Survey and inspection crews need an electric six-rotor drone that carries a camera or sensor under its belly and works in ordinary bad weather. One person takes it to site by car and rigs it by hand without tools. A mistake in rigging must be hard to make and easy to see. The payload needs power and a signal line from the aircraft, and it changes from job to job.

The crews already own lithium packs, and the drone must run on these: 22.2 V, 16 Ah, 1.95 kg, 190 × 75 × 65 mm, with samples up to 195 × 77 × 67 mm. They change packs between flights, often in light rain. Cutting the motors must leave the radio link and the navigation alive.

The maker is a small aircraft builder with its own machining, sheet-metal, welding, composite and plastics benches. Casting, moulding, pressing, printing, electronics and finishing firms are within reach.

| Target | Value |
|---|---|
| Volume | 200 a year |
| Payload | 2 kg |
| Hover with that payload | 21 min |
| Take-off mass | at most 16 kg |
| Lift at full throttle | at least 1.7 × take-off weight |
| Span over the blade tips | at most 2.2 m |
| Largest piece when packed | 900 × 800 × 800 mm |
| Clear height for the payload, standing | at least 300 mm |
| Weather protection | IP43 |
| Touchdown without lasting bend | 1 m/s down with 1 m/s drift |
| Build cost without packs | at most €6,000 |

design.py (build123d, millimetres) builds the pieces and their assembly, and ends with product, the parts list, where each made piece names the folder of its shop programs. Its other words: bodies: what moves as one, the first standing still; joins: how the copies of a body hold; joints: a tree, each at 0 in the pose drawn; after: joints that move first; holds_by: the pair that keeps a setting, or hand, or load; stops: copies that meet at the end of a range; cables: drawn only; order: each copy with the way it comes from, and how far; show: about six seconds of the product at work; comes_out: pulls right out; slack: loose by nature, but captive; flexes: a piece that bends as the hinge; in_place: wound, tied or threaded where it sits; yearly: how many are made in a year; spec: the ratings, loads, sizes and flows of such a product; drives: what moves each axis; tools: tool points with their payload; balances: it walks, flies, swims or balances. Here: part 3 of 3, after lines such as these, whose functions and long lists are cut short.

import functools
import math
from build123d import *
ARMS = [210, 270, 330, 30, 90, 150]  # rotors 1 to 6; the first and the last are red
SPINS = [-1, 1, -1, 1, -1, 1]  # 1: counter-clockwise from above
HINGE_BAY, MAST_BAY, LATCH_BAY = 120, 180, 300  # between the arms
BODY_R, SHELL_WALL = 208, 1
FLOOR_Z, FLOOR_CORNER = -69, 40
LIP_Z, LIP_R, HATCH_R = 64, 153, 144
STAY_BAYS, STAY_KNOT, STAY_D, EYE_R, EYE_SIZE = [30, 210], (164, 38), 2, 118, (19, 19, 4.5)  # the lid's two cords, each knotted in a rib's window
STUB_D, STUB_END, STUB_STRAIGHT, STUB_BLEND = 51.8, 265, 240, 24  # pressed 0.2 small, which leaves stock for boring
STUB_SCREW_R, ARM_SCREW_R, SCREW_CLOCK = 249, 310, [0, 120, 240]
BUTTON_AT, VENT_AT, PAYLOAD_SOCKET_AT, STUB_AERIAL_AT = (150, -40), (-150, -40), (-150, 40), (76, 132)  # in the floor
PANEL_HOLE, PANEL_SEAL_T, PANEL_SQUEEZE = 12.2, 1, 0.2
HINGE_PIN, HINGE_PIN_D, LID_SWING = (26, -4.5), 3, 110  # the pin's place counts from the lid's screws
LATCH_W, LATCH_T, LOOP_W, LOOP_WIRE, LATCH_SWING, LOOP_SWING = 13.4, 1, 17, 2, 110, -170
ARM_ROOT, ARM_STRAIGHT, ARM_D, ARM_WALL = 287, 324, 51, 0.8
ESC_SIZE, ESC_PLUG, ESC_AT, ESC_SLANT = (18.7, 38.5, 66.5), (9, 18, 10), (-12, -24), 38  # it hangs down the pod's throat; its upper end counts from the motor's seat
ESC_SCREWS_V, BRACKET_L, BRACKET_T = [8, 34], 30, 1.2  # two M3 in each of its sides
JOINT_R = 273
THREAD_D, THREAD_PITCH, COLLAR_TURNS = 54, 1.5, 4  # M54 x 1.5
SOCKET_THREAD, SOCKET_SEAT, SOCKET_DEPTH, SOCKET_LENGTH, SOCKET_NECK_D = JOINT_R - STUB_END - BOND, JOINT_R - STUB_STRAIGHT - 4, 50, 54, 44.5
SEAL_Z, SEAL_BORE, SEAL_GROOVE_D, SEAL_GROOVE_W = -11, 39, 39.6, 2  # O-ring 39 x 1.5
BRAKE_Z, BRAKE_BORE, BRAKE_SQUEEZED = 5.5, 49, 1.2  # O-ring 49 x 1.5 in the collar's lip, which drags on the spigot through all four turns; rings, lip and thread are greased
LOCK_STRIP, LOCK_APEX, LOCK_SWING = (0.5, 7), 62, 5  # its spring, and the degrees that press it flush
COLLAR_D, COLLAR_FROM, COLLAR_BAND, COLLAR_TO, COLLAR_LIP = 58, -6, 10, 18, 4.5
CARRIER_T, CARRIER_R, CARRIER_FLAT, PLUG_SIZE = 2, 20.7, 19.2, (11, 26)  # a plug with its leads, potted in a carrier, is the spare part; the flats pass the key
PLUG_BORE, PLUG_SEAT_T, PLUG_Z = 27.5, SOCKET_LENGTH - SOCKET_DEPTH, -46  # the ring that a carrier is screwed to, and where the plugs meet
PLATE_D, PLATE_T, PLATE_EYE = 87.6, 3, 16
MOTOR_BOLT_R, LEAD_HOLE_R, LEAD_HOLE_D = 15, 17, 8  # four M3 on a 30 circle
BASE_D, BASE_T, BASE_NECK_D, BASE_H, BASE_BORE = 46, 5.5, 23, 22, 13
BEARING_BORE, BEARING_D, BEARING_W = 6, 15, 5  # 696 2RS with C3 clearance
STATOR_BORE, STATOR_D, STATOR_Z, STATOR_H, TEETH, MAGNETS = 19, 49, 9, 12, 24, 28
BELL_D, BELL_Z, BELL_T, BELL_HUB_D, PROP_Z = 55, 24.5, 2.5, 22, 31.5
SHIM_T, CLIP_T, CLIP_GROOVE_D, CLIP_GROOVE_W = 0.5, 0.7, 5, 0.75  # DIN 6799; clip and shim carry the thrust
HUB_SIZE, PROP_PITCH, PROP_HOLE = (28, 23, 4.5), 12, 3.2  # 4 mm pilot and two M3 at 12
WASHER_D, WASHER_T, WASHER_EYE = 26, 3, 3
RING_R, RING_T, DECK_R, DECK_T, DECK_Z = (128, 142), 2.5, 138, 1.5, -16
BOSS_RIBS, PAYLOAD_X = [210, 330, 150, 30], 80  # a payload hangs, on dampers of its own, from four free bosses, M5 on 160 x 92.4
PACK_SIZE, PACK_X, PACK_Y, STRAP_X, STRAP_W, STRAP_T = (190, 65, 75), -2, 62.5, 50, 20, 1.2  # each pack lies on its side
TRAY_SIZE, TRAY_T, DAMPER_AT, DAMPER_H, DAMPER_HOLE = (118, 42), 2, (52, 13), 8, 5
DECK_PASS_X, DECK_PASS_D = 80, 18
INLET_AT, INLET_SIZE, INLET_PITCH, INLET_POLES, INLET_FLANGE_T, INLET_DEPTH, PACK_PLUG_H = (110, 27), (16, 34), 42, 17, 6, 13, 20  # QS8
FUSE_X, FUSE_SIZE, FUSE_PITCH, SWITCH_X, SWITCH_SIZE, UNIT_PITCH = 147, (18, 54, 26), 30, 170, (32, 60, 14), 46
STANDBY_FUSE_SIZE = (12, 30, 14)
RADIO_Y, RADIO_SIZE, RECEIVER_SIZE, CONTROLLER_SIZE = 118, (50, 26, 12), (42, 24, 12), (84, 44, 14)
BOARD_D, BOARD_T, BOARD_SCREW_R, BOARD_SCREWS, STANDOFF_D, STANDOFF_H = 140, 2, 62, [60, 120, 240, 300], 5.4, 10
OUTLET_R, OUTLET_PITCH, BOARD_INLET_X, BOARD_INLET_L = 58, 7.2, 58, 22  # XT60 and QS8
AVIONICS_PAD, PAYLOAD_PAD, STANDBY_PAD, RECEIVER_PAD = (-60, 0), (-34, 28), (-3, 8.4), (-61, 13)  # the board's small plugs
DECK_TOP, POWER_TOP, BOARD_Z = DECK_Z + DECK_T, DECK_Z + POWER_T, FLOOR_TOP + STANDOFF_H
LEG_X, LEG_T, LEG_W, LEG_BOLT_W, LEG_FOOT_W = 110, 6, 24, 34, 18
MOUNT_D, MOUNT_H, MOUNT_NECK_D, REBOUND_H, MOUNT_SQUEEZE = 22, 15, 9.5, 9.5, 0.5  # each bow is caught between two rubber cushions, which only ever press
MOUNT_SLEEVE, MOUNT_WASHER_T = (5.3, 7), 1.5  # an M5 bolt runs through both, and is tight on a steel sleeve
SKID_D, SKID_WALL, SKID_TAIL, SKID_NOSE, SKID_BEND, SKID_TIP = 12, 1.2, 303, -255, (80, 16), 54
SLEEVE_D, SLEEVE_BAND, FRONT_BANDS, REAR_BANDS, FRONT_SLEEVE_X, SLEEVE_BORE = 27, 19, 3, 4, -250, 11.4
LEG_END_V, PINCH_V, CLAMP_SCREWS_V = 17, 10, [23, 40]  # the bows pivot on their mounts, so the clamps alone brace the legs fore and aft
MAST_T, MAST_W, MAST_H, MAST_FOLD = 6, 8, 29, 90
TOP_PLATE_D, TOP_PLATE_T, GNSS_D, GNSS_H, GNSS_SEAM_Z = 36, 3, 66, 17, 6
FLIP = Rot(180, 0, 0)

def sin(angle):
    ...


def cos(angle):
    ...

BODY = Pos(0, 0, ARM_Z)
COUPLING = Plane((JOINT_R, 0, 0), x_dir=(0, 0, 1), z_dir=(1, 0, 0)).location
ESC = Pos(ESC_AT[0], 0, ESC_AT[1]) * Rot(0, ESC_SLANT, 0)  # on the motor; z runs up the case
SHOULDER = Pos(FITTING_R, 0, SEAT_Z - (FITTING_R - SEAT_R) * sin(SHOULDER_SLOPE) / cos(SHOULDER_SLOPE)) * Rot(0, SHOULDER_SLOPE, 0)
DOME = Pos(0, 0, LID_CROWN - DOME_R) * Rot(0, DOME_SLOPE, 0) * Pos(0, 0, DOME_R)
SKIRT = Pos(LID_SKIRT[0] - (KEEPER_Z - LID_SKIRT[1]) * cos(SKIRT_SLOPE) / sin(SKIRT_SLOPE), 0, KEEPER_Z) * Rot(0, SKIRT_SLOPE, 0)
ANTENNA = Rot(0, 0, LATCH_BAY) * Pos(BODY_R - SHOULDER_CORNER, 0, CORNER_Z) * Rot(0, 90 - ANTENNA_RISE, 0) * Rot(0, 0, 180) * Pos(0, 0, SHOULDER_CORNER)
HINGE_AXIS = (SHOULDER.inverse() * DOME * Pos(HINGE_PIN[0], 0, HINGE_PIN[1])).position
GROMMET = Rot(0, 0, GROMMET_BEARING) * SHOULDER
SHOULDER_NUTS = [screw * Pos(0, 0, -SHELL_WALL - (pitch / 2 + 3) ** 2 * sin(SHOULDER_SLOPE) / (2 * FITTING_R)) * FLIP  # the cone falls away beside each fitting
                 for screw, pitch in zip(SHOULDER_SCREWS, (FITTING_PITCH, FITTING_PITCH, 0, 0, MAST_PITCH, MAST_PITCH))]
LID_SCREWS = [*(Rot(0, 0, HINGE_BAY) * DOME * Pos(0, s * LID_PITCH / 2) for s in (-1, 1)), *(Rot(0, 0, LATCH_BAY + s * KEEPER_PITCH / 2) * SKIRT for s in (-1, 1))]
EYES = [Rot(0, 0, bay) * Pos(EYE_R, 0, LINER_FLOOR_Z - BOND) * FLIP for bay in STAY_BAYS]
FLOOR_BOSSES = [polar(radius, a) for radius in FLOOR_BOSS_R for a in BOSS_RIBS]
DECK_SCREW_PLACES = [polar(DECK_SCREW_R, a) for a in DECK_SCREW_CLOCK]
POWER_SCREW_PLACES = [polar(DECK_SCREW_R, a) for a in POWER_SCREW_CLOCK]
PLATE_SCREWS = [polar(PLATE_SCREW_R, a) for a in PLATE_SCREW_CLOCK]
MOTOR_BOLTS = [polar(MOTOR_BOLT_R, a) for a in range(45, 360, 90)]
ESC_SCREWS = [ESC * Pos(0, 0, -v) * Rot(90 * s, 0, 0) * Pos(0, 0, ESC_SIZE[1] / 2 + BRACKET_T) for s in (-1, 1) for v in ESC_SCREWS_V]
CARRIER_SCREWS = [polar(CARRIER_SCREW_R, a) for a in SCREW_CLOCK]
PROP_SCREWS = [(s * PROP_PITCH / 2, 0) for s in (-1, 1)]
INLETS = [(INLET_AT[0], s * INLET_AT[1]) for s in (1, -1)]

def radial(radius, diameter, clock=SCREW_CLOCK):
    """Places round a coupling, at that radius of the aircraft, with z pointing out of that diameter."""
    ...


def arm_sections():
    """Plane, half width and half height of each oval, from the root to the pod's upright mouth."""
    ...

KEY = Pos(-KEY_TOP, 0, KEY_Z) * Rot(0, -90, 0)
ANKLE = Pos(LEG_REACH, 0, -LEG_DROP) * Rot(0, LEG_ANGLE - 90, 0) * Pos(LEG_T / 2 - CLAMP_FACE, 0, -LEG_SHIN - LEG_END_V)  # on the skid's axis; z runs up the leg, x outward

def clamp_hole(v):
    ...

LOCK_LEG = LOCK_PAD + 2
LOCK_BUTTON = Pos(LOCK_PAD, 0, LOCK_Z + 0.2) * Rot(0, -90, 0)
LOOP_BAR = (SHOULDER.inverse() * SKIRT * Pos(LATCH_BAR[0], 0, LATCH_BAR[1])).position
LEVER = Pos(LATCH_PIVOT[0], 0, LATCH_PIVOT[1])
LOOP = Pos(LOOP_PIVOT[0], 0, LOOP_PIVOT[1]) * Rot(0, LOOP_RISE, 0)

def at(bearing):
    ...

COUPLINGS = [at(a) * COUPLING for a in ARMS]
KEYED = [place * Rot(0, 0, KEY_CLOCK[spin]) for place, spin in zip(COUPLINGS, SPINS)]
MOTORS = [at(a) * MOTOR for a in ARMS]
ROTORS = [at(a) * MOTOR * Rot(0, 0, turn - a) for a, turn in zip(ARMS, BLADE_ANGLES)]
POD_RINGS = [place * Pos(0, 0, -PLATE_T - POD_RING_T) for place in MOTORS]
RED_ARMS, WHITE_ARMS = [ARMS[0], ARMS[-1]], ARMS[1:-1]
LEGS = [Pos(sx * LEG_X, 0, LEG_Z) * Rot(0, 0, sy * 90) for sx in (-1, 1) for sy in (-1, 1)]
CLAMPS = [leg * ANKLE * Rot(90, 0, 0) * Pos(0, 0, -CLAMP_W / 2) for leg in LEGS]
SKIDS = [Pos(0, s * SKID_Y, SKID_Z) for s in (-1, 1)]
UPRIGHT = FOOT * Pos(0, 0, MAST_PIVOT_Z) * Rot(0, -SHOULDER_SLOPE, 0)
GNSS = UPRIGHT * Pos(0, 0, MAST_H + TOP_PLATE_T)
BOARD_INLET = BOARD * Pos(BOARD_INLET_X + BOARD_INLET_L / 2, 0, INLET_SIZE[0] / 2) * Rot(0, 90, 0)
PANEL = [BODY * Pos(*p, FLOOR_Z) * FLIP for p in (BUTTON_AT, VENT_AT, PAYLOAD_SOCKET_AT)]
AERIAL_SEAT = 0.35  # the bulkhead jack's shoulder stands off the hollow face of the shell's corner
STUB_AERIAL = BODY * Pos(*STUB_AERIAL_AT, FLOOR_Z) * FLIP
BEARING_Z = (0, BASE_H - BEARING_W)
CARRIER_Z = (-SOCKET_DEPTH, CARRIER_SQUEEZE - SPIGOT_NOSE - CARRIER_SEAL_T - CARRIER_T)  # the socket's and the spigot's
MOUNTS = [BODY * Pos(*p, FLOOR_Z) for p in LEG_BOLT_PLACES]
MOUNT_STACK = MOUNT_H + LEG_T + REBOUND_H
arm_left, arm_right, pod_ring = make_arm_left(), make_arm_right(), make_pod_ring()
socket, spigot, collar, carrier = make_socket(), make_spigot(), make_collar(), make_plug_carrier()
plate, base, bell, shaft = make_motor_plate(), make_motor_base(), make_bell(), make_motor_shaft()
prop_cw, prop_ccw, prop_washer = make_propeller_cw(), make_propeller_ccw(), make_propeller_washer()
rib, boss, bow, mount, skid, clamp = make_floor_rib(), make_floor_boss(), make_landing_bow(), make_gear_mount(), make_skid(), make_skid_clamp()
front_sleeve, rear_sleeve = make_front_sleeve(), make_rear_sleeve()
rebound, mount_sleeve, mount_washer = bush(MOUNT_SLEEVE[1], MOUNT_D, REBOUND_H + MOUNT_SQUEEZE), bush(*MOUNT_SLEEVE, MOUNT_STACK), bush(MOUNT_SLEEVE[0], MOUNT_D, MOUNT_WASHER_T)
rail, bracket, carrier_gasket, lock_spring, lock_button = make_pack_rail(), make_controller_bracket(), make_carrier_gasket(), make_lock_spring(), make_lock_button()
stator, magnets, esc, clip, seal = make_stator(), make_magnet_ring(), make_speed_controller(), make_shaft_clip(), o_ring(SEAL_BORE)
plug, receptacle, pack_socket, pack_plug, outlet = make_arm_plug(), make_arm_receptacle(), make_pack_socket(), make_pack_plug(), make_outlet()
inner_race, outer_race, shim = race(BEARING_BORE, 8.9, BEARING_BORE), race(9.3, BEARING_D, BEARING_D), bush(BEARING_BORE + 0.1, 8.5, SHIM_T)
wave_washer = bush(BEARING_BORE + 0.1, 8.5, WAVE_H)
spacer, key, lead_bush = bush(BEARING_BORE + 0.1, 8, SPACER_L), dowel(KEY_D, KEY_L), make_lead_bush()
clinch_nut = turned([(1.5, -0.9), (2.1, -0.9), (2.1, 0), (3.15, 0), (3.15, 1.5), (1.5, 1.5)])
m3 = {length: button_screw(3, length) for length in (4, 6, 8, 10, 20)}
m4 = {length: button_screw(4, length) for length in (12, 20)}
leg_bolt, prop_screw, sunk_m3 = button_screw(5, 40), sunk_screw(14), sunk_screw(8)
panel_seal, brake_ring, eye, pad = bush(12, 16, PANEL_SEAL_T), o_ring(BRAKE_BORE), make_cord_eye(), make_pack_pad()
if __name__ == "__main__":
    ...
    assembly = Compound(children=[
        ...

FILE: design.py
        *[p * Pos(0, 0, -MOUNT_H - LEG_T) * FLIP * rebound for p in MOUNTS],  # Rebound cushion
        *[p * Pos(0, 0, -MOUNT_STACK) * FLIP * mount_washer for p in MOUNTS],  # Mount washer
        *[p * bow for p in LEGS[1::2]],  # Landing bow
        *[p * Pos(0, 0, -MOUNT_STACK - MOUNT_WASHER_T) * FLIP * leg_bolt for p in MOUNTS],  # Leg bolt
        *[p * clamp for p in CLAMPS],  # Skid clamp
        *[p * clamp_hole(v) * m4[12] for p in CLAMPS for v in CLAMP_SCREWS_V],  # Clamp screw
        *[p * clamp_hole(PINCH_V) * m4[20] for p in CLAMPS],  # Pinch screw
        *[p * skid for p in SKIDS],  # Skid
        *[p * Pos(FRONT_SLEEVE_X, 0) * Rot(0, 90, 0) * front_sleeve for p in SKIDS],  # Front sleeve
        *[p * Pos(SKID_TAIL - 1, 0) * Rot(0, -90, 0) * rear_sleeve for p in SKIDS],  # Rear sleeve
        *[at(a) * arm_left for a in RED_ARMS],  # Red arm left
        *[at(a) * arm_right for a in RED_ARMS],  # Red arm right
        *[at(a) * arm_left for a in WHITE_ARMS],  # White arm left
        *[at(a) * arm_right for a in WHITE_ARMS],  # White arm right
        *[p * socket for p in KEYED],  # Socket
        *[p * spigot for p in KEYED],  # Spigot
        *[p * collar for p in COUPLINGS],  # Collar
        *[p * KEY * FLIP * key for p in KEYED],  # Key
        *[p * Pos(0, 0, SEAL_Z) * seal for p in COUPLINGS],  # Coupling seal
        *[p * Pos(0, 0, BRAKE_Z) * brake_ring for p in COUPLINGS],  # Collar brake
        *[p * lock_spring for p in COUPLINGS],  # Lock spring
        *[p * LOCK_BUTTON * lock_button for p in COUPLINGS],  # Lock button
        *[p * Pos(0, 0, z) * carrier for z in CARRIER_Z for p in COUPLINGS],  # Plug carrier
        *[p * Pos(0, 0, CARRIER_Z[1] + CARRIER_T) * carrier_gasket for p in COUPLINGS],  # Carrier gasket
        *[p * Pos(*q, CARRIER_Z[0] + CARRIER_T) * m3[6] for p in COUPLINGS for q in CARRIER_SCREWS],  # Receptacle screw
        *[p * Pos(*q, CARRIER_Z[1]) * FLIP * m3[6] for p in COUPLINGS for q in CARRIER_SCREWS],  # Plug screw
        *[p * Pos(0, 0, PLUG_Z - 0.3) * receptacle for p in COUPLINGS],  # Arm receptacle
        *[p * Pos(0, 0, PLUG_Z) * plug for p in COUPLINGS],  # Arm plug
        *[p * q * m3[4] for p in COUPLINGS for q in radial(STUB_SCREW_R, STUB_D)],  # Stub screw
        *[at(a) * COUPLING * q * m3[4] for a in RED_ARMS for q in radial(ARM_SCREW_R, ARM_D)],  # Red arm screw
        *[at(a) * COUPLING * q * m3[4] for a in WHITE_ARMS for q in radial(ARM_SCREW_R, ARM_D)],  # White arm screw
        *[p * pod_ring for p in POD_RINGS],  # Pod ring
        *[p * Pos(*q) * FLIP * clinch_nut for p in POD_RINGS for q in PLATE_SCREWS],  # Pod nut
        *[p * Pos(0, 0, -PLATE_T) * plate for p in MOTORS],  # Motor plate
        *[p * Pos(*q) * sunk_m3 for p in MOTORS for q in PLATE_SCREWS],  # Plate screw
        *[p * bracket for p in MOTORS],  # Controller bracket
        *[p * ESC * esc for p in MOTORS],  # Speed controller
        *[p * q * m3[6] for p in MOTORS for q in ESC_SCREWS],  # Controller screw
        *[p * base for p in MOTORS],  # Motor base
        *[p * Pos(*q, -PLATE_T - BRACKET_T) * FLIP * m3[10] for p in MOTORS for q in MOTOR_BOLTS],  # Motor screw
        *[p * Pos(-LEAD_HOLE_R, 0, -PLATE_T) * lead_bush for p in MOTORS],  # Lead bush
        *[p * Pos(0, 0, STATOR_Z) * stator for p in MOTORS],  # Stator
        *[p * Pos(0, 0, z) * outer_race for p in MOTORS for z in BEARING_Z],  # Bearing outer
        *[p * Pos(0, 0, z) * inner_race for p in ROTORS for z in BEARING_Z],  # Bearing inner
        *[p * magnets for p in ROTORS],  # Magnet ring
        *[p * bell for p in ROTORS],  # Bell
        *[p * shaft for p in ROTORS],  # Motor shaft
        *[p * Pos(0, 0, -SHIM_T) * shim for p in ROTORS],  # Shim
        *[p * Pos(0, 0, BASE_H) * wave_washer for p in ROTORS],  # Wave washer
        *[p * Pos(0, 0, BEARING_W) * spacer for p in ROTORS],  # Bearing spacer
        *[p * Pos(0, 0, -SHIM_T - CLIP_T - 0.02) * clip for p in ROTORS],  # Shaft clip
        *[p * Pos(0, 0, PROP_Z) * prop_cw for p, spin in zip(ROTORS, SPINS) if spin < 0],  # Propeller CW
        *[p * Pos(0, 0, PROP_Z) * prop_ccw for p, spin in zip(ROTORS, SPINS) if spin > 0],  # Propeller CCW
        *[p * Pos(0, 0, PROP_Z + HUB_SIZE[2]) * prop_washer for p in ROTORS],  # Propeller washer
        *[p * Pos(*q, PROP_Z + HUB_SIZE[2] + WASHER_T) * prop_screw for p in ROTORS for q in PROP_SCREWS],  # Propeller screw
    ])


# ---- The product
ALU, SHEET, SPRING_ALU, LAMINATE = "aluminium 6061-T6", "aluminium 5052-H32", "aluminium 7075-T6", "phenolic laminate"
WHITE, RED, PRIMER, BLACK, CARBON = "#f4f4f0 paint", "#c4182a paint", "#141416 paint", "#141416 anodised", "#1a1a1c plastic"
SIX = range(1, len(ARMS) + 1)

UP, DOWN = [0, 0, 1], [0, 0, -1]


def spot(place, x=0.0, y=0.0, z=0.0):
    return [round(v, 3) for v in (place * Pos(x, y, z)).position]


def way(place, x=0.0, y=0.0, z=1.0):
    return [round(v, 5) for v in (place * Pos(x, y, z)).position - place.position]


def copies(name, *numbers):
    return [f"{name}-{n}" for n in numbers]


def share(name, n, each):
    """The copies of a piece that go with the nth arm or leg."""
    return copies(name, *range((n - 1) * each + 1, n * each + 1))


def made(name, material, finish, **more):
    return {name: {"folder": name.lower().replace(" ", "_"), "material": material, "finish": finish, **more}}


def unit(what, finish, grams, material="PA6", **more):
    return {"bought": what, "finish": finish, "material": material, "grams": grams, **more}


def thread(male, d, pitch, start, end):
    return {"male": male, "d": d, "pitch": pitch, "from": list(start), "to": list(end)}


def put(names, direction, travel):
    return {"put": [names] if isinstance(names, str) else names, "from": direction, "travel": travel}


def group(name, *steps):
    return {"group": name, "steps": list(steps)}


def first(*names):
    return {"put": list(names)}


def aim(place, point, direction):
    return spot(place, *point) + way(place, *direction)


def lead(d, finish, *stations, bodies=()):
    """A cable through stations, each a spot or an aim; it lies on the frame unless bodies names others for the first of them."""
    points, through = [Vector(s[:3]) for s in stations], []
    for k, (point, station) in enumerate(zip(points, stations)):
        runs = [(b - a).normalized() for a, b in zip(points, points[1:])][max(k - 1, 0):k + 1]
        heading = Vector(station[3:]) if station[3:] else runs[0] + runs[-1]
        through.append([bodies[k] if k < len(bodies) else "frame", [round(v, 2) for v in point], [round(v, 3) for v in heading.normalized()]])
    return {"d": d, "finish": finish, "through": through}


def arm_kind(n):
    """The nth arm's colour, and its number among the arms of that colour."""
    bearing = ARMS[n - 1]
    return ("Red", RED_ARMS.index(bearing) + 1) if bearing in RED_ARMS else ("White", WHITE_ARMS.index(bearing) + 1)


def arm_halves(n):
    colour, k = arm_kind(n)
    return [f"{colour} arm {side}-{k}" for side in ("left", "right")]


def propeller_name(n):
    return f"Propeller {'CCW' if SPINS[n - 1] > 0 else 'CW'}-{(n + 1) // 2}"


def arm_joins(n):
    """Seams are TIG welded over copper-backed mandrels, and the seats in stubs and arms are bored after welding. Socket and spigot are bonded in a jig
    that aims the rotor; once the bond has set, they are drilled and tapped through the skin's holes."""
    halves = arm_halves(n)
    return [[*halves, "weld"], *([f"Pod ring-{n}", half, "weld"] for half in halves), *([nut, f"Pod ring-{n}", "press"] for nut in share("Pod nut", n, 4)),
            *([f"Socket-{n}", half, "glue"] for half in SHELLS), *([f"Spigot-{n}", half, "glue"] for half in halves), [f"Key-{n}", f"Socket-{n}", "press"],
            [f"Arm receptacle-{n}", f"Plug carrier-{n}", "glue"], [f"Arm plug-{n}", f"Plug carrier-{n + 6}", "glue"],
            [f"Stator-{n}", f"Motor base-{n}", "glue"], [f"Lead bush-{n}", f"Motor base-{n}", "press"],
            *([race, f"Motor base-{n}", "press"] for race in share("Bearing outer", n, 2)),
            [f"Motor shaft-{n}", f"Bell-{n}", "press"], [f"Magnet ring-{n}", f"Bell-{n}", "glue"], [f"Shaft clip-{n}", f"Motor shaft-{n}", "snap"],
            *([f"Floor rib-{n}", piece, "weld"] for piece in (*SHELLS, "Inner ring-1")), [f"Outlet-{n}", "Distribution board-1", "solder"]]


def radial_screws(screws, n):
    return [put(screw, way(COUPLINGS[n - 1] * place), 8) for screw, place in zip(screws, radial(JOINT_R, 0))]


def socket_steps(n):
    out, back = way(COUPLINGS[n - 1]), way(COUPLINGS[n - 1], z=-1)
    return [group(f"socket {n}", first(f"Socket-{n}"), put(f"Key-{n}", way(KEYED[n - 1] * KEY), 8)), put(f"@socket {n}", out, 70), *radial_screws(share("Stub screw", n, 3), n),
            group(f"receptacle {n}", first(f"Plug carrier-{n}"), put(f"Arm receptacle-{n}", back, 8)), put(f"@receptacle {n}", out, 70), put(share("Receptacle screw", n, 3), out, 60)]


def arm_steps(n):
    out, back = way(COUPLINGS[n - 1]), way(COUPLINGS[n - 1], z=-1)
    lower, upper = ([f"Bearing outer-{k}", f"Bearing inner-{k}"] for k in (2 * n - 1, 2 * n))
    (left, right), (colour, k) = arm_halves(n), arm_kind(n)
    return [
        # Each bell is balanced with its shaft and magnets to 2 g mm. The bearings are pressed by their outer rings alone, and slide on the shaft.
        group(f"bell {n}", first(f"Bell-{n}"), put(f"Motor shaft-{n}", DOWN, 16), put(f"Magnet ring-{n}", DOWN, 30), put(f"Wave washer-{n}", DOWN, 28)),
        group(f"motor {n}", first(f"Motor base-{n}"), put(upper, UP, 8), put(f"Stator-{n}", UP, 20), put(f"@bell {n}", UP, 32), put(f"Bearing spacer-{n}", DOWN, 22), put(lower, DOWN, 10),
              put(f"Shim-{n}", DOWN, 6), put(f"Shaft clip-{n}", way(ROTORS[n - 1], -1, 0, 0), 12), put(f"Motor plate-{n}", DOWN, 8), put(f"Lead bush-{n}", DOWN, 12),
              put(f"Controller bracket-{n}", DOWN, 8), put(share("Motor screw", n, 4), DOWN, 14), put(f"Speed controller-{n}", way(MOTORS[n - 1] * ESC, z=-1), 45),
              *(put(screw, way(MOTORS[n - 1] * place), 8) for screw, place in zip(share("Controller screw", n, 4), ESC_SCREWS))),
        group(f"collar {n}", first(f"Collar-{n}"), put(f"Collar brake-{n}", out, 15)),
        group(f"spigot {n}", first(f"Spigot-{n}"), put(f"Coupling seal-{n}", back, 38), put(f"@collar {n}", out, 55)),
        group(f"plug {n}", first(f"Plug carrier-{n + 6}"), put(f"Arm plug-{n}", back, 15), put(f"Carrier gasket-{n}", out, 10)),
        group(f"pod ring {n}", first(f"Pod ring-{n}"), put(share("Pod nut", n, 4), DOWN, 5)),
        group(f"skin {n}", first(left), put(right, way(at(ARMS[n - 1]), 0, -1, 0), 10), put(f"@pod ring {n}", UP, 10)),
        group(f"arm {n}", first(f"@skin {n}"), put(f"@spigot {n}", back, 40), *radial_screws(share(f"{colour} arm screw", k, 3), n),
              {"put": [f"Lock spring-{n}", f"Lock button-{n}"], "path": [way(COUPLINGS[n - 1], 23, 0, 0), way(COUPLINGS[n - 1], z=-110)]}, put(f"@plug {n}", back, 12), put(share("Plug screw", n, 3), back, 14),
              {"put": [f"@motor {n}"], "path": [[0, 0, 3.5], way(MOTORS[n - 1] * ESC, z=115)]}, put(share("Plate screw", n, 4), UP, 36)),
        put(f"@arm {n}", out, 60)]


def skid_steps(n):
    legs, rear, out = (n, n + 2), [1, 0, 0], way(LEGS[n - 1] * ANKLE, 1, 0, 0)
    return [group(f"skid {n}", first(f"Skid-{n}"), put(f"Front sleeve-{n}", rear, 560), put(f"Skid clamp-{legs[0]}", rear, 430), put(f"Skid clamp-{legs[1]}", rear, 210),
                  put(copies("Pinch screw", *legs), out, 24), put(f"Rear sleeve-{n}", rear, 82)),
            put(f"@skid {n}", out, 25), put([c for k in legs for c in share("Clamp screw", k, 2)], out, 14)]


def arm_leads(n):
    """Plus, minus and signal from the body to the pod, and the three phases. Each harness goes in with both its plugs on, so minus runs under plus,
    on the same side of the rib and of the lock's spring; at the receptacle it is soldered aslant in its cup, and crosses in the rib's mouth."""
    place, motor, out = at(ARMS[n - 1]), MOTORS[n - 1], []
    spine = [plane.origin for plane, _, _ in arm_sections()[2:11:2]]
    receptacle, plug, esc = JOINT_R + PLUG_Z - 16.3, JOINT_R + PLUG_Z + 12, motor * ESC
    side, under, top = 8, -3.8, BOARD_Z + BOARD_T + 20
    for d, finish, y, drop in ((3.2, "red rubber", side, 0), (3.2, "black rubber", -side, under), (2, "white rubber", 0, 0)):
        if y:
            pin = math.copysign(OUTLET_PITCH / 2, y)
            rise = aim(place, (OUTLET_R + 9, 3, top + 10), (1, 0.6, -0.1)) if drop else aim(place, (OUTLET_R + 11, side, top + 13), (1, 0.3, 0))
            across = [aim(place, (receptacle - 2.7, 0, drop), (0.3, -1, 0)), aim(place, (receptacle, y, drop), (0.35, -1, 0))]
            out.append(lead(d, finish, aim(place, (OUTLET_R, pin, top), UP), rise, *(spot(place, r, side, z + drop) for r, z in ((105, -27), (142, -24), (178, -6))),
                            aim(place, (receptacle - 13, side, drop), (1, 0, 0)), *(across if drop else [spot(place, receptacle, y, 0)])))
        lane = side if y else LOCK_STRIP[1] / 2 + 1.4
        out.append(lead(d, finish, aim(place, (plug, y, drop), (1, 0, 0)), spot(place, JOINT_R + 5, lane, drop), *(spot(place, p.X, lane, p.Z + drop) for p in spine), spot(place, 610, y, 23 + drop),
                        aim(esc, (0, 0.7 * y, -ESC_SIZE[2] - ESC_PLUG[2]), UP)))
    for k, (x, y) in enumerate(((0.8, 1.3), (-1.4, 0), (0.8, -1.3)), -1):
        out.append(lead(2.2, "black rubber", aim(esc, (x - 7, -2.6 * k, 0), UP),
                        aim(motor, (x - LEAD_HOLE_R, y, -PLATE_T - 3), UP), aim(motor, (x - LEAD_HOLE_R, y, STATOR_Z - 2.3), UP)))
    return out


def power_leads():
    """The packs' own leads, the series link through the fuse, and the way through the main switch to the board."""
    plug_top, socket_end, switch_end, out = POWER_TOP + INLET_FLANGE_T + PACK_PLUG_H, POWER_TOP - INLET_DEPTH, DECK_Z - SWITCH_SIZE[2], []
    for (x, y), side in zip(INLETS, (1, -1)):
        for k, finish in ((1, "red rubber"), (-1, "black rubber")):
            z = plug_top + 26 - 5.5 * k * side
            out.append(lead(5.5, finish, aim(BODY, (PACK_X + PACK_SIZE[0] / 2, side * (PACK_Y + 11), z), (1, 0, 0)), aim(BODY, (x + 3, side * (PACK_Y - 8), z), (0, -side, 0)),
                            aim(BODY, (x, y + k * INLET_POLES / 2, plug_top), DOWN)))
        pole, fuse = "red rubber" if side > 0 else "black rubber", (FUSE_X, side * FUSE_PITCH / 2)
        out.append(lead(5.5, "red rubber", aim(BODY, (x, y - side * INLET_POLES / 2, socket_end), DOWN), aim(BODY, ((x + FUSE_X) / 2, side * 17, socket_end - 18.5), (1, 0, 0)),
                        aim(BODY, (*fuse, socket_end), UP), aim(BODY, (*fuse, POWER_TOP), UP)))
        out.append(lead(5.5, pole, aim(BODY, (x, y + side * INLET_POLES / 2, socket_end), DOWN), aim(BODY, (x + 21, side * 31, switch_end - 18), (1, -side * 0.2, 0)),
                        aim(BODY, (SWITCH_X - 12, side * 25, switch_end - 19), (1, -side * 0.2, 0)), aim(BODY, (SWITCH_X + 8, side * 21, switch_end), UP)))
        out.append(lead(5.5, pole, aim(BODY, (SWITCH_X - SWITCH_SIZE[0] / 2, side * 6, switch_end + 5), (-1, 0, 0)), aim(BOARD_INLET, (0, side * INLET_POLES / 2, PACK_PLUG_H), DOWN)))
    return out


def standby_leads():
    """From the main switch's plus input through the standby fuse to the board, and from the board straight to the control receiver."""
    inside = lambda *points: [spot(BODY, *p) for p in points]
    end, fuse, plug = STANDBY_FUSE_SIZE[1] / 2, POWER_TOP + STANDBY_FUSE_SIZE[2] / 2, BOARD_Z + BOARD_T + 6
    return [
        lead(2, "red rubber", aim(BODY, (SWITCH_X + 12, 24, DECK_Z - SWITCH_SIZE[2]), DOWN), *inside((183, 33, -39), (183, 43, -26), (179, 39, -9)), aim(BODY, (SWITCH_X, end, fuse), (0, -1, 0))),
        lead(2, "red rubber", aim(BODY, (SWITCH_X, -end, fuse), (0, -1, 0)), *inside((167, -33, -7), (157, -43, -16), (140, -45, -27), (108, -46, -33), (88, -33, -33), (68, -14, -32), (16, 5, -32)),
             aim(BODY, (*STANDBY_PAD, plug), DOWN)),
        lead(2, "red rubber", aim(BODY, (*RECEIVER_PAD, plug), UP), spot(BODY, -72, 5, -33), aim(BODY, (2 - DECK_PASS_X, 4, DECK_Z - 1), UP), aim(BODY, (2 - DECK_PASS_X, 4, DECK_TOP + 2), UP),
             *inside((-82, 11, -6), (-95, 14, -6), (-110, 27, -7), (-113, 68, DECK_TOP + 6), (-97, 110, DECK_TOP + 6), (-42, RADIO_Y + 5, DECK_TOP + 6), (-RECEIVER_SIZE[0] / 2, RADIO_Y + 5, DECK_TOP + 6)))]


def body_leads():
    inside = lambda *points: [spot(BODY, *p) for p in points]
    end, port, board, out = CONTROLLER_SIZE[0] / 2, DECK_TOP + DAMPER_H + TRAY_T + 8, BOARD_Z + BOARD_T, []
    for bearing in ARMS:  # throttle signals: down through the nearer pass, round the ribs' inner ends, and out beside a rib
        abeam, hand = abs(cos(bearing)) < 0.1, math.copysign(1, sin(bearing))
        side = hand if abeam else math.copysign(1, cos(bearing))
        x, y, clear = side * (DECK_PASS_X + (-2 if abeam else 1.5)), hand * 4, -side * hand * 3
        under = [(side * 68, hand * 7, -27), (side * 42, hand * 12, -26), (side * 22, hand * 42, -23), (side * 12, hand * 76, -20.3)] if abeam else [(side * 82, hand * 14, -26), (side * 83, hand * 32, -20.5)]
        out.append(lead(2, "white rubber", aim(BODY, (side * end, y * (1 if abeam else 1.8), port), (side, 0, 0)), spot(BODY, side * (end + 20), y * (1 if abeam else 1.6), port + 1),
                        aim(BODY, (x, y, DECK_TOP + 3), DOWN), aim(BODY, (x, y, DECK_Z - 1), DOWN), *inside(*under),
                        *(spot(at(bearing), *p) for p in ((114, clear, -20.5), (143, clear, -20.5), (178, clear, -4), (202, clear, 0), (JOINT_R + PLUG_Z - 16.3, clear, 0)))))
    out.append(lead(3, "red rubber", aim(BODY, (*AVIONICS_PAD, board + 6), UP), aim(BODY, (4 - DECK_PASS_X, 0, DECK_Z - 4), UP), aim(BODY, (4 - DECK_PASS_X, 0, DECK_TOP + 2), UP),
                    aim(BODY, (-end - 18, 0, port), (1, 0, 0)), spot(BODY, -end, 0, port)))
    for side, size in ((-1, RADIO_SIZE), (1, RECEIVER_SIZE)):  # round the front of the packs
        out.append(lead(2.5, "black rubber", *inside((-size[0] / 2, side * RADIO_Y, DECK_TOP + 6), (-40, side * RADIO_Y, DECK_TOP + 6), (-93, side * 105, DECK_TOP + 6), (-108, side * 68, DECK_TOP + 8),
                                                     (-106, side * 25, port), (-92, side * 17, port), (-72, side * 17, port), (-end, side * 17, port))))
    out.append(lead(2, "black rubber", *inside((RADIO_SIZE[0] / 2, -RADIO_Y, DECK_TOP + 6), (40, -RADIO_Y, DECK_TOP + 6)), spot(at(LATCH_BAY), 152, -4, 4), spot(BODY * ANTENNA, z=-24), spot(BODY * ANTENNA, z=-12)))
    out.append(lead(2, "black rubber", *inside((RECEIVER_SIZE[0] / 2, RADIO_Y + 5, DECK_TOP + 6), (45, RADIO_Y + 7, DECK_TOP + 6)), aim(STUB_AERIAL, (0, 0, -36), UP), aim(STUB_AERIAL, (0, 0, AERIAL_SEAT - 12), UP)))
    out.append(lead(3.5, "black rubber", aim(GNSS, (-GNSS_D / 2 - 12, 0, 7), (-1, 0, 0)), spot(GNSS, -58, 13, 3), aim(GNSS, (-45, 26, -3), (1, 0, -0.2)), spot(GNSS, -24, 14, -8), spot(GNSS, -12, -14, -12),
                    aim(BODY * GROMMET, (0, 0, 6), DOWN), aim(BODY * GROMMET, (0, 0, -5), DOWN), *inside((-150, 26, 20), (-112, 14, 14), (-70, 12, port + 3), (-end, 12, port + 3)), bodies=["mast"] * 4))
    return out


def stop_and_payload_leads():
    """Button and motor cut to the main switch; power and signal to the payload's socket."""
    inside = lambda *points: [spot(BODY, *p) for p in points]
    seat, switch, port = PANEL_SEAL_T - PANEL_SQUEEZE, DECK_Z - SWITCH_SIZE[2] / 2, DECK_TOP + DAMPER_H + TRAY_T + 12
    return [
        lead(2, "black rubber", aim(PANEL[0], (0, 0, seat - 18), DOWN), spot(BODY, SWITCH_X - 12, -46, -32), aim(BODY, (SWITCH_X, -SWITCH_SIZE[1] / 2, switch), (0, 1, 0))),
        lead(2, "black rubber", *inside((RECEIVER_SIZE[0] / 2, RADIO_Y - 5, DECK_TOP + 6), (60, RADIO_Y - 7, DECK_TOP + 6), (96, 104, DECK_TOP + 6), (113, 72, DECK_TOP + 7), (140, 58, DECK_TOP + 5), (164, 48, -20)),
             aim(BODY, (SWITCH_X, SWITCH_SIZE[1] / 2, switch), (0, -1, 0))),
        lead(3, "red rubber", aim(BODY, (*PAYLOAD_PAD, BOARD_Z + BOARD_T + 11), UP), *inside((-43, 17, -32), (-70, 11, -37), (-112, 26, -37), (-138, 35, -37)), aim(PANEL[2], (0, 2, seat - 14), UP)),
        lead(2, "black rubber", aim(BODY, (-CONTROLLER_SIZE[0] / 2, 2, port), (-1, 0, 0)), spot(BODY, -66, 1, port), aim(BODY, (-DECK_PASS_X - 5, 0, DECK_TOP + 3), DOWN), aim(BODY, (-DECK_PASS_X - 5, 0, DECK_Z - 1), DOWN),
             *inside((-98, 8, -28), (-136, 34, -31)), aim(PANEL[2], (0, -2, seat - 14), UP))]


def stays():
    """Tied to the lid, and knotted in a rib. Each is 310 long from eye to rib, and its slack lies in the hatch when the lid is shut"""
    return [lead(STAY_D, "white fabric", aim(BODY * eye, (0, 0, EYE_SIZE[2]), (1, 0, 1)), spot(at(bay), HATCH_R, 4, STAY_KNOT[1] + 12), spot(at(bay), STAY_KNOT[0] - 6, 5, STAY_KNOT[1] + 2),
                 aim(at(bay), (STAY_KNOT[0], 0, STAY_KNOT[1]), (0.5, -1, 0)), bodies=["lid"]) for eye, bay in zip(EYES, STAY_BAYS)]


def latch_pose(lever, lift=0):
    """The lever at that angle, with the loop pointing at its hook, or lifted off it by so many degrees."""
    pin = LEVER * Rot(0, -lever, 0) * LEVER.inverse() * LOOP
    to_hook = (pin.inverse() * Pos(LOOP_BAR)).position
    return {"latch": lever, "latch loop": round(-math.degrees(math.atan2(to_hook.Z, -to_hook.X)) - lift, 1)}


LATCH = "over-centre toggle latch 40 mm with a spring wire loop, stainless"
SNAP_BUTTON = "snap button 5 mm on a hairpin spring for tube, 60 across when free"
SHELLS, RING_NUTS = ["Lower shell-1", "Upper shell-1"], share("Clinch nut", 1, len(DECK_SCREW_PLACES + POWER_SCREW_PLACES))
MOTOR_KIT = "frameless outrunner motor 4912, 24 slots 28 poles, 150 rpm/V, 44.4 V 20 A"
SMA = (6.35, 0.706)
UNIT_THREADS = [thread(False, 3, 0.5, (0, s * UNIT_PITCH / 2, 0), (0, s * UNIT_PITCH / 2, 7)) for s in (-1, 1)]
TILT = {bay: way(at(bay), 0, 1, 0) for bay in (HINGE_BAY, MAST_BAY, LATCH_BAY)}
LATCH_AXIS = way(at(LATCH_BAY), 0, -1, 0)
UNLATCH = [latch_pose(30), latch_pose(60), latch_pose(60, 30)]
NORMAL = {bay: way(at(bay) * SHOULDER) for bay in TILT}

product = {
    "name": "Industrial hexacopter",
    "yearly": 200,
    "balances": True,
    "pieces": {
        **made("Lower shell", SHEET, WHITE), **made("Upper shell", SHEET, WHITE), **made("Lid", "ASA", "#f4f4f0 plastic"), **made("Lid gasket", "foam", "white rubber"),
        **made("Lid liner", "ASA", "#f4f4f0 plastic"), **made("Pack rail", "ASA", "dark grey plastic"), **made("Controller bracket", SHEET, BLACK), **made("Carrier gasket", "rubber EPDM", "black rubber"),
        **{f"{name} arm {side}": {"folder": f"arm_{side}", "material": SHEET, "finish": finish} for name, finish in (("White", WHITE), ("Red", RED)) for side in ("left", "right")},
        **made("Floor rib", SHEET, WHITE), **made("Floor boss", ALU, WHITE), **made("Inner ring", SHEET, WHITE), **made("Deck", SHEET, BLACK),
        **made("Controller tray", LAMINATE, CARBON), **made("Power panel", LAMINATE, CARBON), **made("Plug carrier", LAMINATE, CARBON), **made("Distribution board", "FR4", "green plastic"),
        **made("Socket", ALU, "aluminium", threads=[thread(True, THREAD_D, THREAD_PITCH, (0, 0, 0), (0, 0, -SOCKET_THREAD))]), **made("Spigot", ALU, "aluminium"),
        **made("Collar", ALU, "aluminium", threads=[thread(False, THREAD_D, THREAD_PITCH, (0, 0, COLLAR_FROM), (0, 0, 0))]),
        **made("Pod ring", SHEET, PRIMER), **made("Motor plate", SHEET, BLACK), **made("Motor base", ALU, BLACK),
        **made("Bell", ALU, "#5c6068 anodised"), **made("Motor shaft", "stainless steel 420", "stainless steel"), **made("Propeller washer", SHEET, "aluminium"),
        **made("Landing bow", SPRING_ALU, WHITE), **made("Skid", SPRING_ALU, "aluminium"),
        **made("Skid clamp", ALU, BLACK), **made("Front sleeve", "foam", "black rubber"), **made("Rear sleeve", "foam", "black rubber"),
        **made("Hinge post", ALU, "aluminium"), **made("Hinge leaf", ALU, "aluminium"), **made("Mast foot", ALU, "aluminium"), **made("Mast", SHEET, BLACK), **made("Top plate", SHEET, BLACK),
        **{f"Propeller {hand}": unit(f"carbon propeller 21 x 7 inch, {hand}, balanced", CARBON, 43, "carbon fibre") for hand in ("CW", "CCW")},
        "Stator": unit(MOTOR_KIT, "copper", 105, "copper"), "Magnet ring": unit(MOTOR_KIT, "blackened steel", 48, "mild steel S235"),
        "Bearing inner": {"bought": "BEARING 696"}, "Bearing outer": {"bought": "BEARING 696"}, "Shaft clip": {"bought": "DIN6799 5"},
        "Shim": unit("shim ring 6 x 8.5 x 0.5", "stainless steel", 0.1, "stainless steel 304"),
        "Wave washer": unit("wave spring washer 6 x 8.5, 1 high when free", "stainless steel", 0.05, "stainless spring steel 301"),
        "Bearing spacer": unit("spacer tube 6.1 x 8 x 11.9", "aluminium", 0.7, ALU),
        "Key": {"bought": "ISO2338 3x5", "finish": "stainless steel"}, "Hinge pin": {"bought": "ISO2338 3x20", "finish": "stainless steel"},
        "Coupling seal": {"bought": f"ORING {SEAL_BORE}x1.5"}, "Collar brake": {"bought": f"ORING {BRAKE_BORE}x1.5"},
        "Lock spring": unit(SNAP_BUTTON, "stainless steel", 3, "stainless spring steel 301", flexible=True), "Lock button": unit(SNAP_BUTTON, "stainless steel", 0.8, "stainless steel 304"),
        "Hatch trim": unit("U-shaped edge trim for 1 mm sheet, 905 long", "black rubber", 12, "rubber EPDM"),
        **{name: {"bought": "CLINCH M3"} for name in ("Clinch nut", "Shoulder nut", "Pod nut", "Rail nut")},
        "Speed controller": unit("brushless speed controller 12S 44.4 V 40 A, 66.5 x 38.5 x 18.7, potted to IP67 in an aluminium case, with a sealed plug", "#26324a anodised", 60, ALU,
                                 threads=[thread(False, 3, 0.5, *(spot(ESC.inverse() * p, z=-BRACKET_T - depth) for depth in (0, 6))) for p in ESC_SCREWS]),
        "Arm plug": unit("keyed plug XT90(2+2), 30 A and two signal pins", "yellow plastic", 7), "Arm receptacle": unit("keyed receptacle XT90(2+2), 30 A and two signal pins", "yellow plastic", 7),
        "Outlet": unit("board connector XT60 with its keyed plug, 60 A", "yellow plastic", 7),
        "Pack socket": unit("panel socket QS8, 110 A, 200 A peak", "black plastic", 20, threads=[thread(False, 3, 0.5, (0, s * INLET_PITCH / 2, 0), (0, s * INLET_PITCH / 2, INLET_FLANGE_T)) for s in (-1, 1)]),
        **{name: unit("anti-spark plug QS8-S, 110 A, 200 A peak", "black plastic", 16) for name in ("Pack plug", "Inlet plug")},
        "Board inlet": unit("right-angle board socket QS8, 110 A, 200 A peak", "black plastic", 16),
        "Battery pack": unit("lithium polymer battery 6S 22.2 V 16 Ah 15C with protection and thermistor", "#2b3f66 plastic", 1950, "PVC"),
        "Main fuse": unit("MIDI fuse 125 A 58 V in a holder with a clip-on cover", "black plastic", 30, threads=UNIT_THREADS),
        "Standby fuse": unit("mini blade fuse 2 A 58 V in a holder with a cap", "black plastic", 5),
        "Main switch": unit("high-side solid-state main switch 100 V 150 A with soft start, a button input and a latching kill input", "black anodised", 60, ALU, threads=UNIT_THREADS),
        "Pack pad": unit("self-adhesive pad of damping polyurethane foam 190 x 65 x 3, loss factor 0.5", "black rubber", 11, "foam"),
        "Pack strap": unit("hook-and-loop strap 20 mm", "black fabric", 6, "fabric", flexible=True),
        "Flight controller": unit("flight controller 5 V 2.5 W with two supply inputs, three inertial units and a barometer", "#e07a1e plastic", 50, "ABS"),
        "Damper": unit("silicone ball damper 11 x 8", "blue rubber", 0.8, "silicone"), "Grommet": unit("sealing rubber grommet 7 x 3.5", "black rubber", 0.3, "rubber EPDM"),
        "Lead bush": unit("rubber grommet, sleeve type, 8 x 6", "black rubber", 0.3, "rubber EPDM"), "Deck grommet": unit("open rubber grommet 18 x 15", "black rubber", 0.7, "rubber EPDM"),
        "Gear mount": unit("necked rubber cushion 22 x 15 of a through-bolted mount, 60 Shore A, 1 kN in a shock", "black rubber", 6, "rubber NR"),
        "Rebound cushion": unit("rubber rebound ring 7 x 22 x 10 of a through-bolted mount, 60 Shore A, 1 kN in a shock", "black rubber", 4, "rubber NR"),
        "Mount sleeve": unit("spacer tube 5.3 x 7 x 30.5", "stainless steel", 4, "stainless steel 304"), "Mount washer": unit("snubbing washer 5.3 x 22 x 1.5", "stainless steel", 4.2, "stainless steel 304"),
        "Telemetry radio": unit("telemetry radio 915 MHz 5 V 0.5 W", "dark grey plastic", 20, "ABS"), "Control receiver": unit("control receiver 2.4 GHz 5 V 0.3 W", "dark grey plastic", 12, "ABS"),
        "Satellite receiver": unit("satellite receiver with compass 5 V 0.7 W", "black plastic", 45, "ASA"),
        "Antenna": unit("rod antenna 915 MHz with an SMA elbow", "black plastic", 24, "TPE", threads=[thread(False, *SMA, (0, 0, 2), (0, 0, 9))]),
        "Stub aerial": unit("stub aerial 2.4 GHz, SMA", "black plastic", 4, "TPE", threads=[thread(False, *SMA, (0, 0, 2), (0, 0, 9))]),
        "Antenna bulkhead": unit("SMA bulkhead jack 1/4-36", "brass", 3, "brass C360", threads=[thread(True, *SMA, (0, 0, -SHELL_WALL), (0, 0, 8.5))]),
        "Antenna nut": unit("SMA panel nut 1/4-36", "brass", 0.4, "brass C360", threads=[thread(False, *SMA, (0, 0, 0), (0, 0, 2))]),
        "Arming button": unit("sealed latching push button switch M12 x 1, 60 V 0.1 A", "red plastic", 5, threads=[thread(True, 12, 1, (0, 0, 0), (0, 0, -12))]),
        "Vent": unit("membrane vent M12 x 1", "black plastic", 2, threads=[thread(True, 12, 1, (0, 0, 0), (0, 0, -8))]),
        "Payload socket": unit("sealed panel socket M12 x 1, five poles, 60 V 4 A, with its cap", "black plastic", 6, threads=[thread(True, 12, 1, (0, 0, 0), (0, 0, -8))]),
        "Panel seal": unit("flat rubber washer 12 x 16 x 1", "black rubber", 0.1, "rubber EPDM"),
        "Panel nut": unit("panel nut M12 x 1", "black plastic", 0.4, threads=[thread(False, 12, 1, (0, 0, 0), (0, 0, 3))]),
        "Standoff": unit("blind self-clinching standoff M3 x 10", "stainless steel", 1.6, "stainless steel 304", threads=[thread(False, 3, 0.5, (0, 0, STANDOFF_H - 6), (0, 0, STANDOFF_H))]),
        "Lid washer": unit("large washer ISO 7093 M3", "stainless steel", 0.35, "stainless steel 304"), "Cord eye": unit("tie mount 19 x 19", "white plastic", 0.8),
        "Friction washer": unit("flat rubber washer 3.2 x 10 x 1", "black rubber", 0.1, "rubber EPDM"),
        **{name: unit(LATCH, "stainless steel", grams, "stainless steel 304") for name, grams in (("Latch base", 5), ("Latch lever", 5), ("Latch loop", 2))},
        "Latch keeper": unit("keeper for a 40 mm toggle latch", "stainless steel", 2.5, "stainless steel 304"),
        # Every screw in tapped metal goes in with medium thread locker, which also seals it.
        **{name: {"bought": size, "finish": "stainless steel"} for size, names in {
            "ISO7380 M3x6": ["Board screw", "Deck screw", "Fitting screw", "Rail screw", "Controller screw", "Receptacle screw", "Plug screw"],
            "ISO7380 M3x8": ["Pack socket screw", "Fuse screw", "Switch screw", "Power panel screw", "Foot screw"],
            "ISO7380 M3x10": ["Lid screw", "Motor screw"], "ISO7380 M3x20": ["Mast pivot"], "ISO7380 M4x12": ["Clamp screw"], "ISO7380 M4x20": ["Pinch screw"], "ISO7380 M5x40": ["Leg bolt"],
            "ISO10642 M3x8": ["Top plate screw"], "ISO10511 M3": ["Lid nut", "Mast nut"]}.items() for name in names},
        **{name: {"bought": "ISO7380 M3x4", "finish": finish} for name, finish in (("Stub screw", WHITE), ("White arm screw", WHITE), ("Red arm screw", RED))},
        **{name: {"bought": size, "finish": "blackened steel"} for name, size in (("Plate screw", "ISO10642 M3x8"), ("Propeller screw", "ISO10642 M3x14"))},
    },
    "bodies": {
        "frame": SHELLS,  # with the arms, though each pulls out once its collar is undone
        **{f"rotor {n}": [*(f"{name}-{n}" for name in ("Bell", "Magnet ring", "Motor shaft", "Shim", "Wave washer", "Bearing spacer", "Shaft clip", "Propeller washer")), propeller_name(n),
                          *share("Bearing inner", n, 2), *share("Propeller screw", n, 2)] for n in SIX},
        **{f"collar {n}": [f"Collar-{n}", f"Collar brake-{n}"] for n in SIX},
        **{f"collar lock {n}": [f"Lock button-{n}"] for n in SIX},
        "lid": ["Lid-1", "Lid liner-1", "Hinge leaf-1", "Latch keeper-1", *share("Lid screw", 1, 4), *share("Lid washer", 1, 4), *share("Lid nut", 1, 4), *copies("Cord eye", 1, 2)],
        "latch": ["Latch lever-1"], "latch loop": ["Latch loop-1"],
        "mast": ["Mast-1", "Top plate-1", *copies("Top plate screw", 1, 2), *copies("Friction washer", 1, 2), "Satellite receiver-1"],
    },
    "joins": [
        *(join for n in SIX for join in arm_joins(n)),
        [*SHELLS, "weld"], *([boss, "Lower shell-1", "weld"] for boss in share("Floor boss", 1, len(FLOOR_BOSSES))),
        # Each boss of the landing gear is TIG welded into its rib before it is drilled and tapped: on both faces, the floor's seam runs on all round the notch, as a fillet of 1.5.
        *([f"Floor boss-{n}", f"Floor rib-{ARMS.index(bearing) + 1}", "weld"] for n, bearing in enumerate(BOSS_RIBS, 1)),
        *([nut, "Inner ring-1", "press"] for nut in RING_NUTS), *([nut, "Upper shell-1", "press"] for nut in share("Shoulder nut", 1, 6)),
        *([standoff, "Lower shell-1", "press"] for standoff in share("Standoff", 1, 4)), ["Board inlet-1", "Distribution board-1", "solder"], ["Lid gasket-1", "Upper shell-1", "glue"],
        ["Lid liner-1", "Lid-1", "glue"], ["Hatch trim-1", "Upper shell-1", "glue"], *([nut, "Deck-1", "press"] for nut in copies("Rail nut", *SIX)),
        *([eye, "Lid liner-1", "glue"] for eye in copies("Cord eye", 1, 2)), ["Hinge pin-1", "Hinge post-1", "press"], ["Grommet-1", "Upper shell-1", "snap"],
        *([grommet, "Deck-1", "snap"] for grommet in copies("Deck grommet", 1, 2)),
        # These are held by screws or a nut, and only bedded in sealant that closes their holes
        *([name, "Upper shell-1", "glue"] for name in ("Mast foot-1", "Hinge post-1", "Latch base-1", "Antenna bulkhead-1")), ["Antenna bulkhead-2", "Lower shell-1", "glue"],
        *([name, "Lid-1", "glue"] for name in ("Hinge leaf-1", "Latch keeper-1")),
        # These sit on foam tape and peel off
        ["Satellite receiver-1", "Top plate-1", "glue"], ["Flight controller-1", "Controller tray-1", "glue"],
        ["Telemetry radio-1", "Deck-1", "glue"], ["Control receiver-1", "Deck-1", "glue"], ["Standby fuse-1", "Power panel-1", "glue"],
        *([pad, "Deck-1", "glue"] for pad in copies("Pack pad", 1, 2)),
        *([damper, plate, "snap"] for damper in share("Damper", 1, 4) for plate in ("Deck-1", "Controller tray-1")),
        *(join for n in (1, 2) for strap in share("Pack strap", n, 2) for join in ([strap, f"Battery pack-{n}", "tie"], [strap, "Deck-1", "glue"])),
        # The plugs hold by their sprung contacts and pull out by hand
        *([f"Pack plug-{n}", f"Pack socket-{n}", "press"] for n in (1, 2)), ["Inlet plug-1", "Board inlet-1", "press"],
        *([f"{end} sleeve-{n}", f"Skid-{n}", "press"] for end in ("Front", "Rear") for n in (1, 2)),
        *([f"Skid clamp-{n}", f"Skid-{2 - n % 2}", "clamp"] for n in range(1, 5)),
    ],
    "joints": [
        *({"name": f"rotor {n}", "type": "hinge", "on": "frame", "moves": f"rotor {n}", "at": spot(MOTORS[n - 1], z=BASE_H / 2), "axis": UP} for n in SIX),
        *({"name": f"collar {n}", "type": "screw", "on": "frame", "moves": f"collar {n}", "at": spot(COUPLINGS[n - 1]), "axis": way(COUPLINGS[n - 1]),
           "pitch": THREAD_PITCH, "range": [0, 360 * COLLAR_TURNS], "comes_out": True, "after": {f"collar lock {n}": LOCK_SWING}, "holds_by": [f"Collar brake-{n}", f"Spigot-{n}"]} for n in SIX),
        *({"name": f"collar lock {n}", "type": "hinge", "on": "frame", "moves": f"collar lock {n}", "at": spot(COUPLINGS[n - 1], LOCK_LEG, 0, LOCK_APEX), "axis": way(COUPLINGS[n - 1], 0, -1, 0),
           "range": [0, LOCK_SWING], "flexes": f"Lock spring-{n}"} for n in SIX),
        {"name": "mast fold", "type": "hinge", "on": "frame", "moves": "mast", "at": spot(UPRIGHT), "axis": TILT[MAST_BAY], "range": [0, MAST_FOLD], "holds_by": ["Friction washer-1", "Mast foot-1"]},
        {"name": "latch", "type": "hinge", "on": "frame", "moves": "latch", "at": spot(at(LATCH_BAY) * SHOULDER * LEVER), "axis": LATCH_AXIS, "range": [0, LATCH_SWING],
         "holds_by": ["Latch lever-1", "Latch base-1"]},
        {"name": "latch loop", "type": "hinge", "on": "latch", "moves": "latch loop", "at": spot(at(LATCH_BAY) * SHOULDER * LOOP), "axis": LATCH_AXIS, "range": [LOOP_SWING, 0], "slack": True},
        {"name": "lid", "type": "hinge", "on": "frame", "moves": "lid", "at": spot(at(HINGE_BAY) * SHOULDER, *HINGE_AXIS), "axis": TILT[HINGE_BAY], "range": [0, LID_SWING],
         "after": {"latch": LATCH_SWING, "latch loop": LOOP_SWING, "mast fold": MAST_FOLD}, "holds_by": "hand"},
    ],
    "stops": [
        {"joint": "mast fold", "at": 0, "between": ["Mast-1", "Mast foot-1"]}, {"joint": "mast fold", "at": MAST_FOLD, "between": ["Mast-1", "Mast foot-1"]},
        {"joint": "latch", "at": 0, "between": ["Latch lever-1", "Latch base-1"]}, {"joint": "latch", "at": LATCH_SWING, "between": ["Latch lever-1", "Latch base-1"]},
        # The cords come taut just before this stop, and take a push on the open lid
        {"joint": "lid", "at": LID_SWING, "between": ["Hinge leaf-1", "Hinge post-1"]},
    ],
    # Direct drive, 0.064 N m an ampere. Hover with payload: 23 N at 3,700 rpm and 0.6 N m. Full throttle: 46 N at 5,300 rpm, 1.2 N m and 19 A.
    "drives": [{"joint": f"rotor {n}", "by": [f"Stator-{n}", f"Magnet ring-{n}"], "rated": 0.8, "peak": 1.2, "speed": 5300 * 6, "brake": False} for n in SIX],
    "tools": [{"on": "Lower shell-1", "at": spot(BODY, z=FLOOR_Z), "payload_kg": 2}],
    # 44.4 V, 38 A in hover and 114 A at peak: two packs in series through their QS8 plugs and the main fuse, by 8 AWG to the main switch, and by a third QS8 to the distribution board and its shunt.
    # 44.4 V, 19 A to each motor: outlet, 14 AWG pair, arm plug, sealed plug, potted speed controller, three phases soldered and sleeved. The controllers sense the windings and brake them; there is no encoder.
    # They are set to stop braking above 54 V. The board's surge diode clamps by 87 V, and all that it has on the bus bears 100 V.
    # 44.4 V, 4 A to the payload: the board's fuse F2 and plug J10, by one lead to the socket in the floor, which also has the flight controller's bus and trigger.
    # 44.4 V, 0.1 A standby: from ahead of the main switch through the standby fuse to the board's plug J11; it returns by the main minus, which the switch doesn't break.
    # 5 V, 0.8 A, twice: regulator U1 on the standby lead and U3 on the bus, by one lead with the current and voltage signals to the flight controller's two inputs. That feeds the
    # satellite receiver and the telemetry radio by their own leads, and sends each speed controller its throttle by a signal pair. The control receiver has both regulators from plug J12.
    # Stop: the arming button works the main switch, which cuts all six drives. With the button out the drives are dead and the avionics on, until a pack's plug is pulled.
    # From a distance, the radio's motor cut trips the same switch by a lead of its own from the control receiver, past the flight controller. The trip latches until the button is let out and pressed again.
    "cables": [*(cable for n in SIX for cable in arm_leads(n)), *power_leads(), *standby_leads(), *body_leads(), *stop_and_payload_leads(), *stays()],
    "order": [
        # The hull is welded in a jig while it is open, closed, and painted before anything else goes in.
        first("Lower shell-1"), put(share("Standoff", 1, 4), DOWN, 14), put(share("Floor boss", 1, len(FLOOR_BOSSES)), UP, 75),
        group("ribs", first("Inner ring-1"), put(RING_NUTS, DOWN, 5), put(copies("Floor rib", *SIX), DOWN, 75)), put("@ribs", UP, 75),
        group("top", first("Upper shell-1"), *(put(f"Shoulder nut-{n}", way(place), 5) for n, place in enumerate(SHOULDER_NUTS, 1))), put("@top", UP, 60),
        {"put": ["Antenna bulkhead-1"], "path": [way(BODY * ANTENNA, z=-100), [0, 0, 100]]}, put("Antenna nut-1", way(BODY * ANTENNA), 12),

        {"put": ["Antenna bulkhead-2"], "path": [[0, 0, 20], [-STUB_AERIAL_AT[0] / 2, -STUB_AERIAL_AT[1] / 2, 0], [0, 0, 140]]}, put("Antenna nut-2", DOWN, 12),
        *(step for n in SIX for step in socket_steps(n)),
        put(copies("Panel seal", 1, 2, 3), DOWN, 5), put(["Arming button-1", "Vent-1", "Payload socket-1"], DOWN, 22), put("Grommet-1", way(BODY * GROMMET), 8),
        *({"put": [f"Panel nut-{n}"], "path": [[0, 0, 20], [-x / 2, -y / 2, 0], [0, 0, 140]]} for n, (x, y) in enumerate((BUTTON_AT, VENT_AT, PAYLOAD_SOCKET_AT), 1)),
        put(share("Gear mount", 1, 4), DOWN, 12), put(copies("Landing bow", 1, 2), DOWN, 10), put(share("Mount sleeve", 1, 4), DOWN, 32), put(share("Rebound cushion", 1, 4), DOWN, 12),
        put(share("Mount washer", 1, 4), DOWN, 5), put(share("Leg bolt", 1, 4), DOWN, 44), *skid_steps(1), *skid_steps(2),
        group("board", first("Distribution board-1"), put([*copies("Outlet", *SIX), "Board inlet-1"], UP, 10)), put("@board", UP, 140), put(share("Board screw", 1, 4), UP, 140),
        # The power panel goes in wired, with the inlet plug hanging on its leads. That plug and the arms' are pushed home before the deck covers them.
        group("power", first("Power panel-1"), put(copies("Pack socket", 1, 2), UP, 16), put("Main fuse-1", UP, 5), put([*share("Pack socket screw", 1, 4), *copies("Fuse screw", 1, 2)], DOWN, 12),
              put("Main switch-1", DOWN, 5), put(copies("Switch screw", 1, 2), UP, 30), put("Standby fuse-1", UP, 30)),
        {"put": ["@power"], "path": [[0, 0, 16], [-80, 0, 0], [0, 0, 90]]}, put(copies("Power panel screw", 1, 2, 3), UP, 100), {"put": ["Inlet plug-1"], "path": [[9.7, 0, 0], [0, 0, 130]]},
        group("deck", first("Deck-1"), put(copies("Rail nut", *SIX), DOWN, 5), put(copies("Pack rail", 1, 2), UP, 5), put(copies("Rail screw", *SIX), UP, 30),
              put(copies("Deck grommet", 1, 2), UP, 5), put(share("Damper", 1, 4), UP, 6),
              put("Controller tray-1", UP, 6), put(copies("Pack pad", 1, 2), UP, 5), put(["Flight controller-1", "Telemetry radio-1", "Control receiver-1"], UP, 10)),
        put("@deck", UP, 110), put(copies("Deck screw", *SIX), UP, 100), {"put": ["Hatch trim-1"], "in_place": "wound"},
        # The straps are threaded before the deck goes in, and only closed here
        put(copies("Battery pack", 1, 2), UP, 100), {"put": share("Pack strap", 1, 4), "in_place": "threaded"}, put(copies("Pack plug", 1, 2), UP, 100),
        put("Lid gasket-1", UP, 10),
        put("Mast foot-1", NORMAL[MAST_BAY], 10), put(copies("Foot screw", 1, 2), NORMAL[MAST_BAY], 22),
        group("lid", first("Lid-1"), put("Lid liner-1", DOWN, 25), put("Hinge leaf-1", way(at(HINGE_BAY) * DOME), 12), put("Latch keeper-1", way(at(LATCH_BAY) * SKIRT), 8),
              *(put(f"{name}-{n}", way(place, z=side), 12) for n, place in enumerate(LID_SCREWS, 1) for name, side in (("Lid screw", 1), ("Lid washer", -1), ("Lid nut", -1))),
              put(copies("Cord eye", 1, 2), DOWN, 30)),
        put("Hinge post-1", NORMAL[HINGE_BAY], 10), put(copies("Fitting screw", 1, 2), NORMAL[HINGE_BAY], 26),
        put("@lid", UP, 30), put("Hinge pin-1", TILT[HINGE_BAY], 24),
        {"put": ["Latch base-1", "Latch lever-1", "Latch loop-1"], "path": [way(at(LATCH_BAY) * SKIRT, -3, 0, 0), way(at(LATCH_BAY) * SHOULDER, z=25)]}, put(copies("Fitting screw", 3, 4), NORMAL[LATCH_BAY], 26),
        group("mast", first("Mast-1"), put("Top plate-1", UP, 5), put(copies("Top plate screw", 1, 2), UP, 14), put("Satellite receiver-1", UP, 8),
              put("Friction washer-1", TILT[MAST_BAY], 4), put("Friction washer-2", way(at(MAST_BAY), 0, -1, 0), 4)),
        put("@mast", UP, 20), put("Mast pivot-1", TILT[MAST_BAY], 24), put("Mast nut-1", way(at(MAST_BAY), 0, -1, 0), 10),
        put("Antenna-1", way(BODY * ANTENNA), 12), put("Stub aerial-1", DOWN, 12),
        *(step for n in SIX for step in arm_steps(n)),
        put([propeller_name(n) for n in SIX], UP, 10), put(copies("Propeller washer", *SIX), UP, 6), put(share("Propeller screw", 1, 12), UP, 18),
    ],
    "show": [
        *({"move": pose, "seconds": 0.12} for pose in UNLATCH), {"move": {"mast fold": MAST_FOLD, "latch": LATCH_SWING, "latch loop": LOOP_SWING}, "seconds": 0.5},
        {"move": {"lid": LID_SWING}, "seconds": 0.9}, {"move": {"lid": 0}, "seconds": 0.8},
        {"move": {"mast fold": 0, **UNLATCH[-1]}, "seconds": 0.5}, *({"move": pose, "seconds": 0.12} for pose in (*UNLATCH[-2::-1], latch_pose(0))),
        {"move": {f"rotor {n}": 1800 * SPINS[n - 1] for n in SIX}, "seconds": 3, "steady": True},
    ],
    # The mass is an estimate, with both packs and without payload. Power and time are for hover with payload.
    "spec": {"grams": 10500, "volts": 44.4, "watts": 1680, "ip": 43, "run_hours": 0.35,
             "loads": [*({"on": f"Motor plate-{n}", "newtons": 46, "way": UP, "at": spot(MOTORS[n - 1])} for n in (1, 2)), {"on": "Floor boss-5", "newtons": 20, "way": DOWN}]},
}
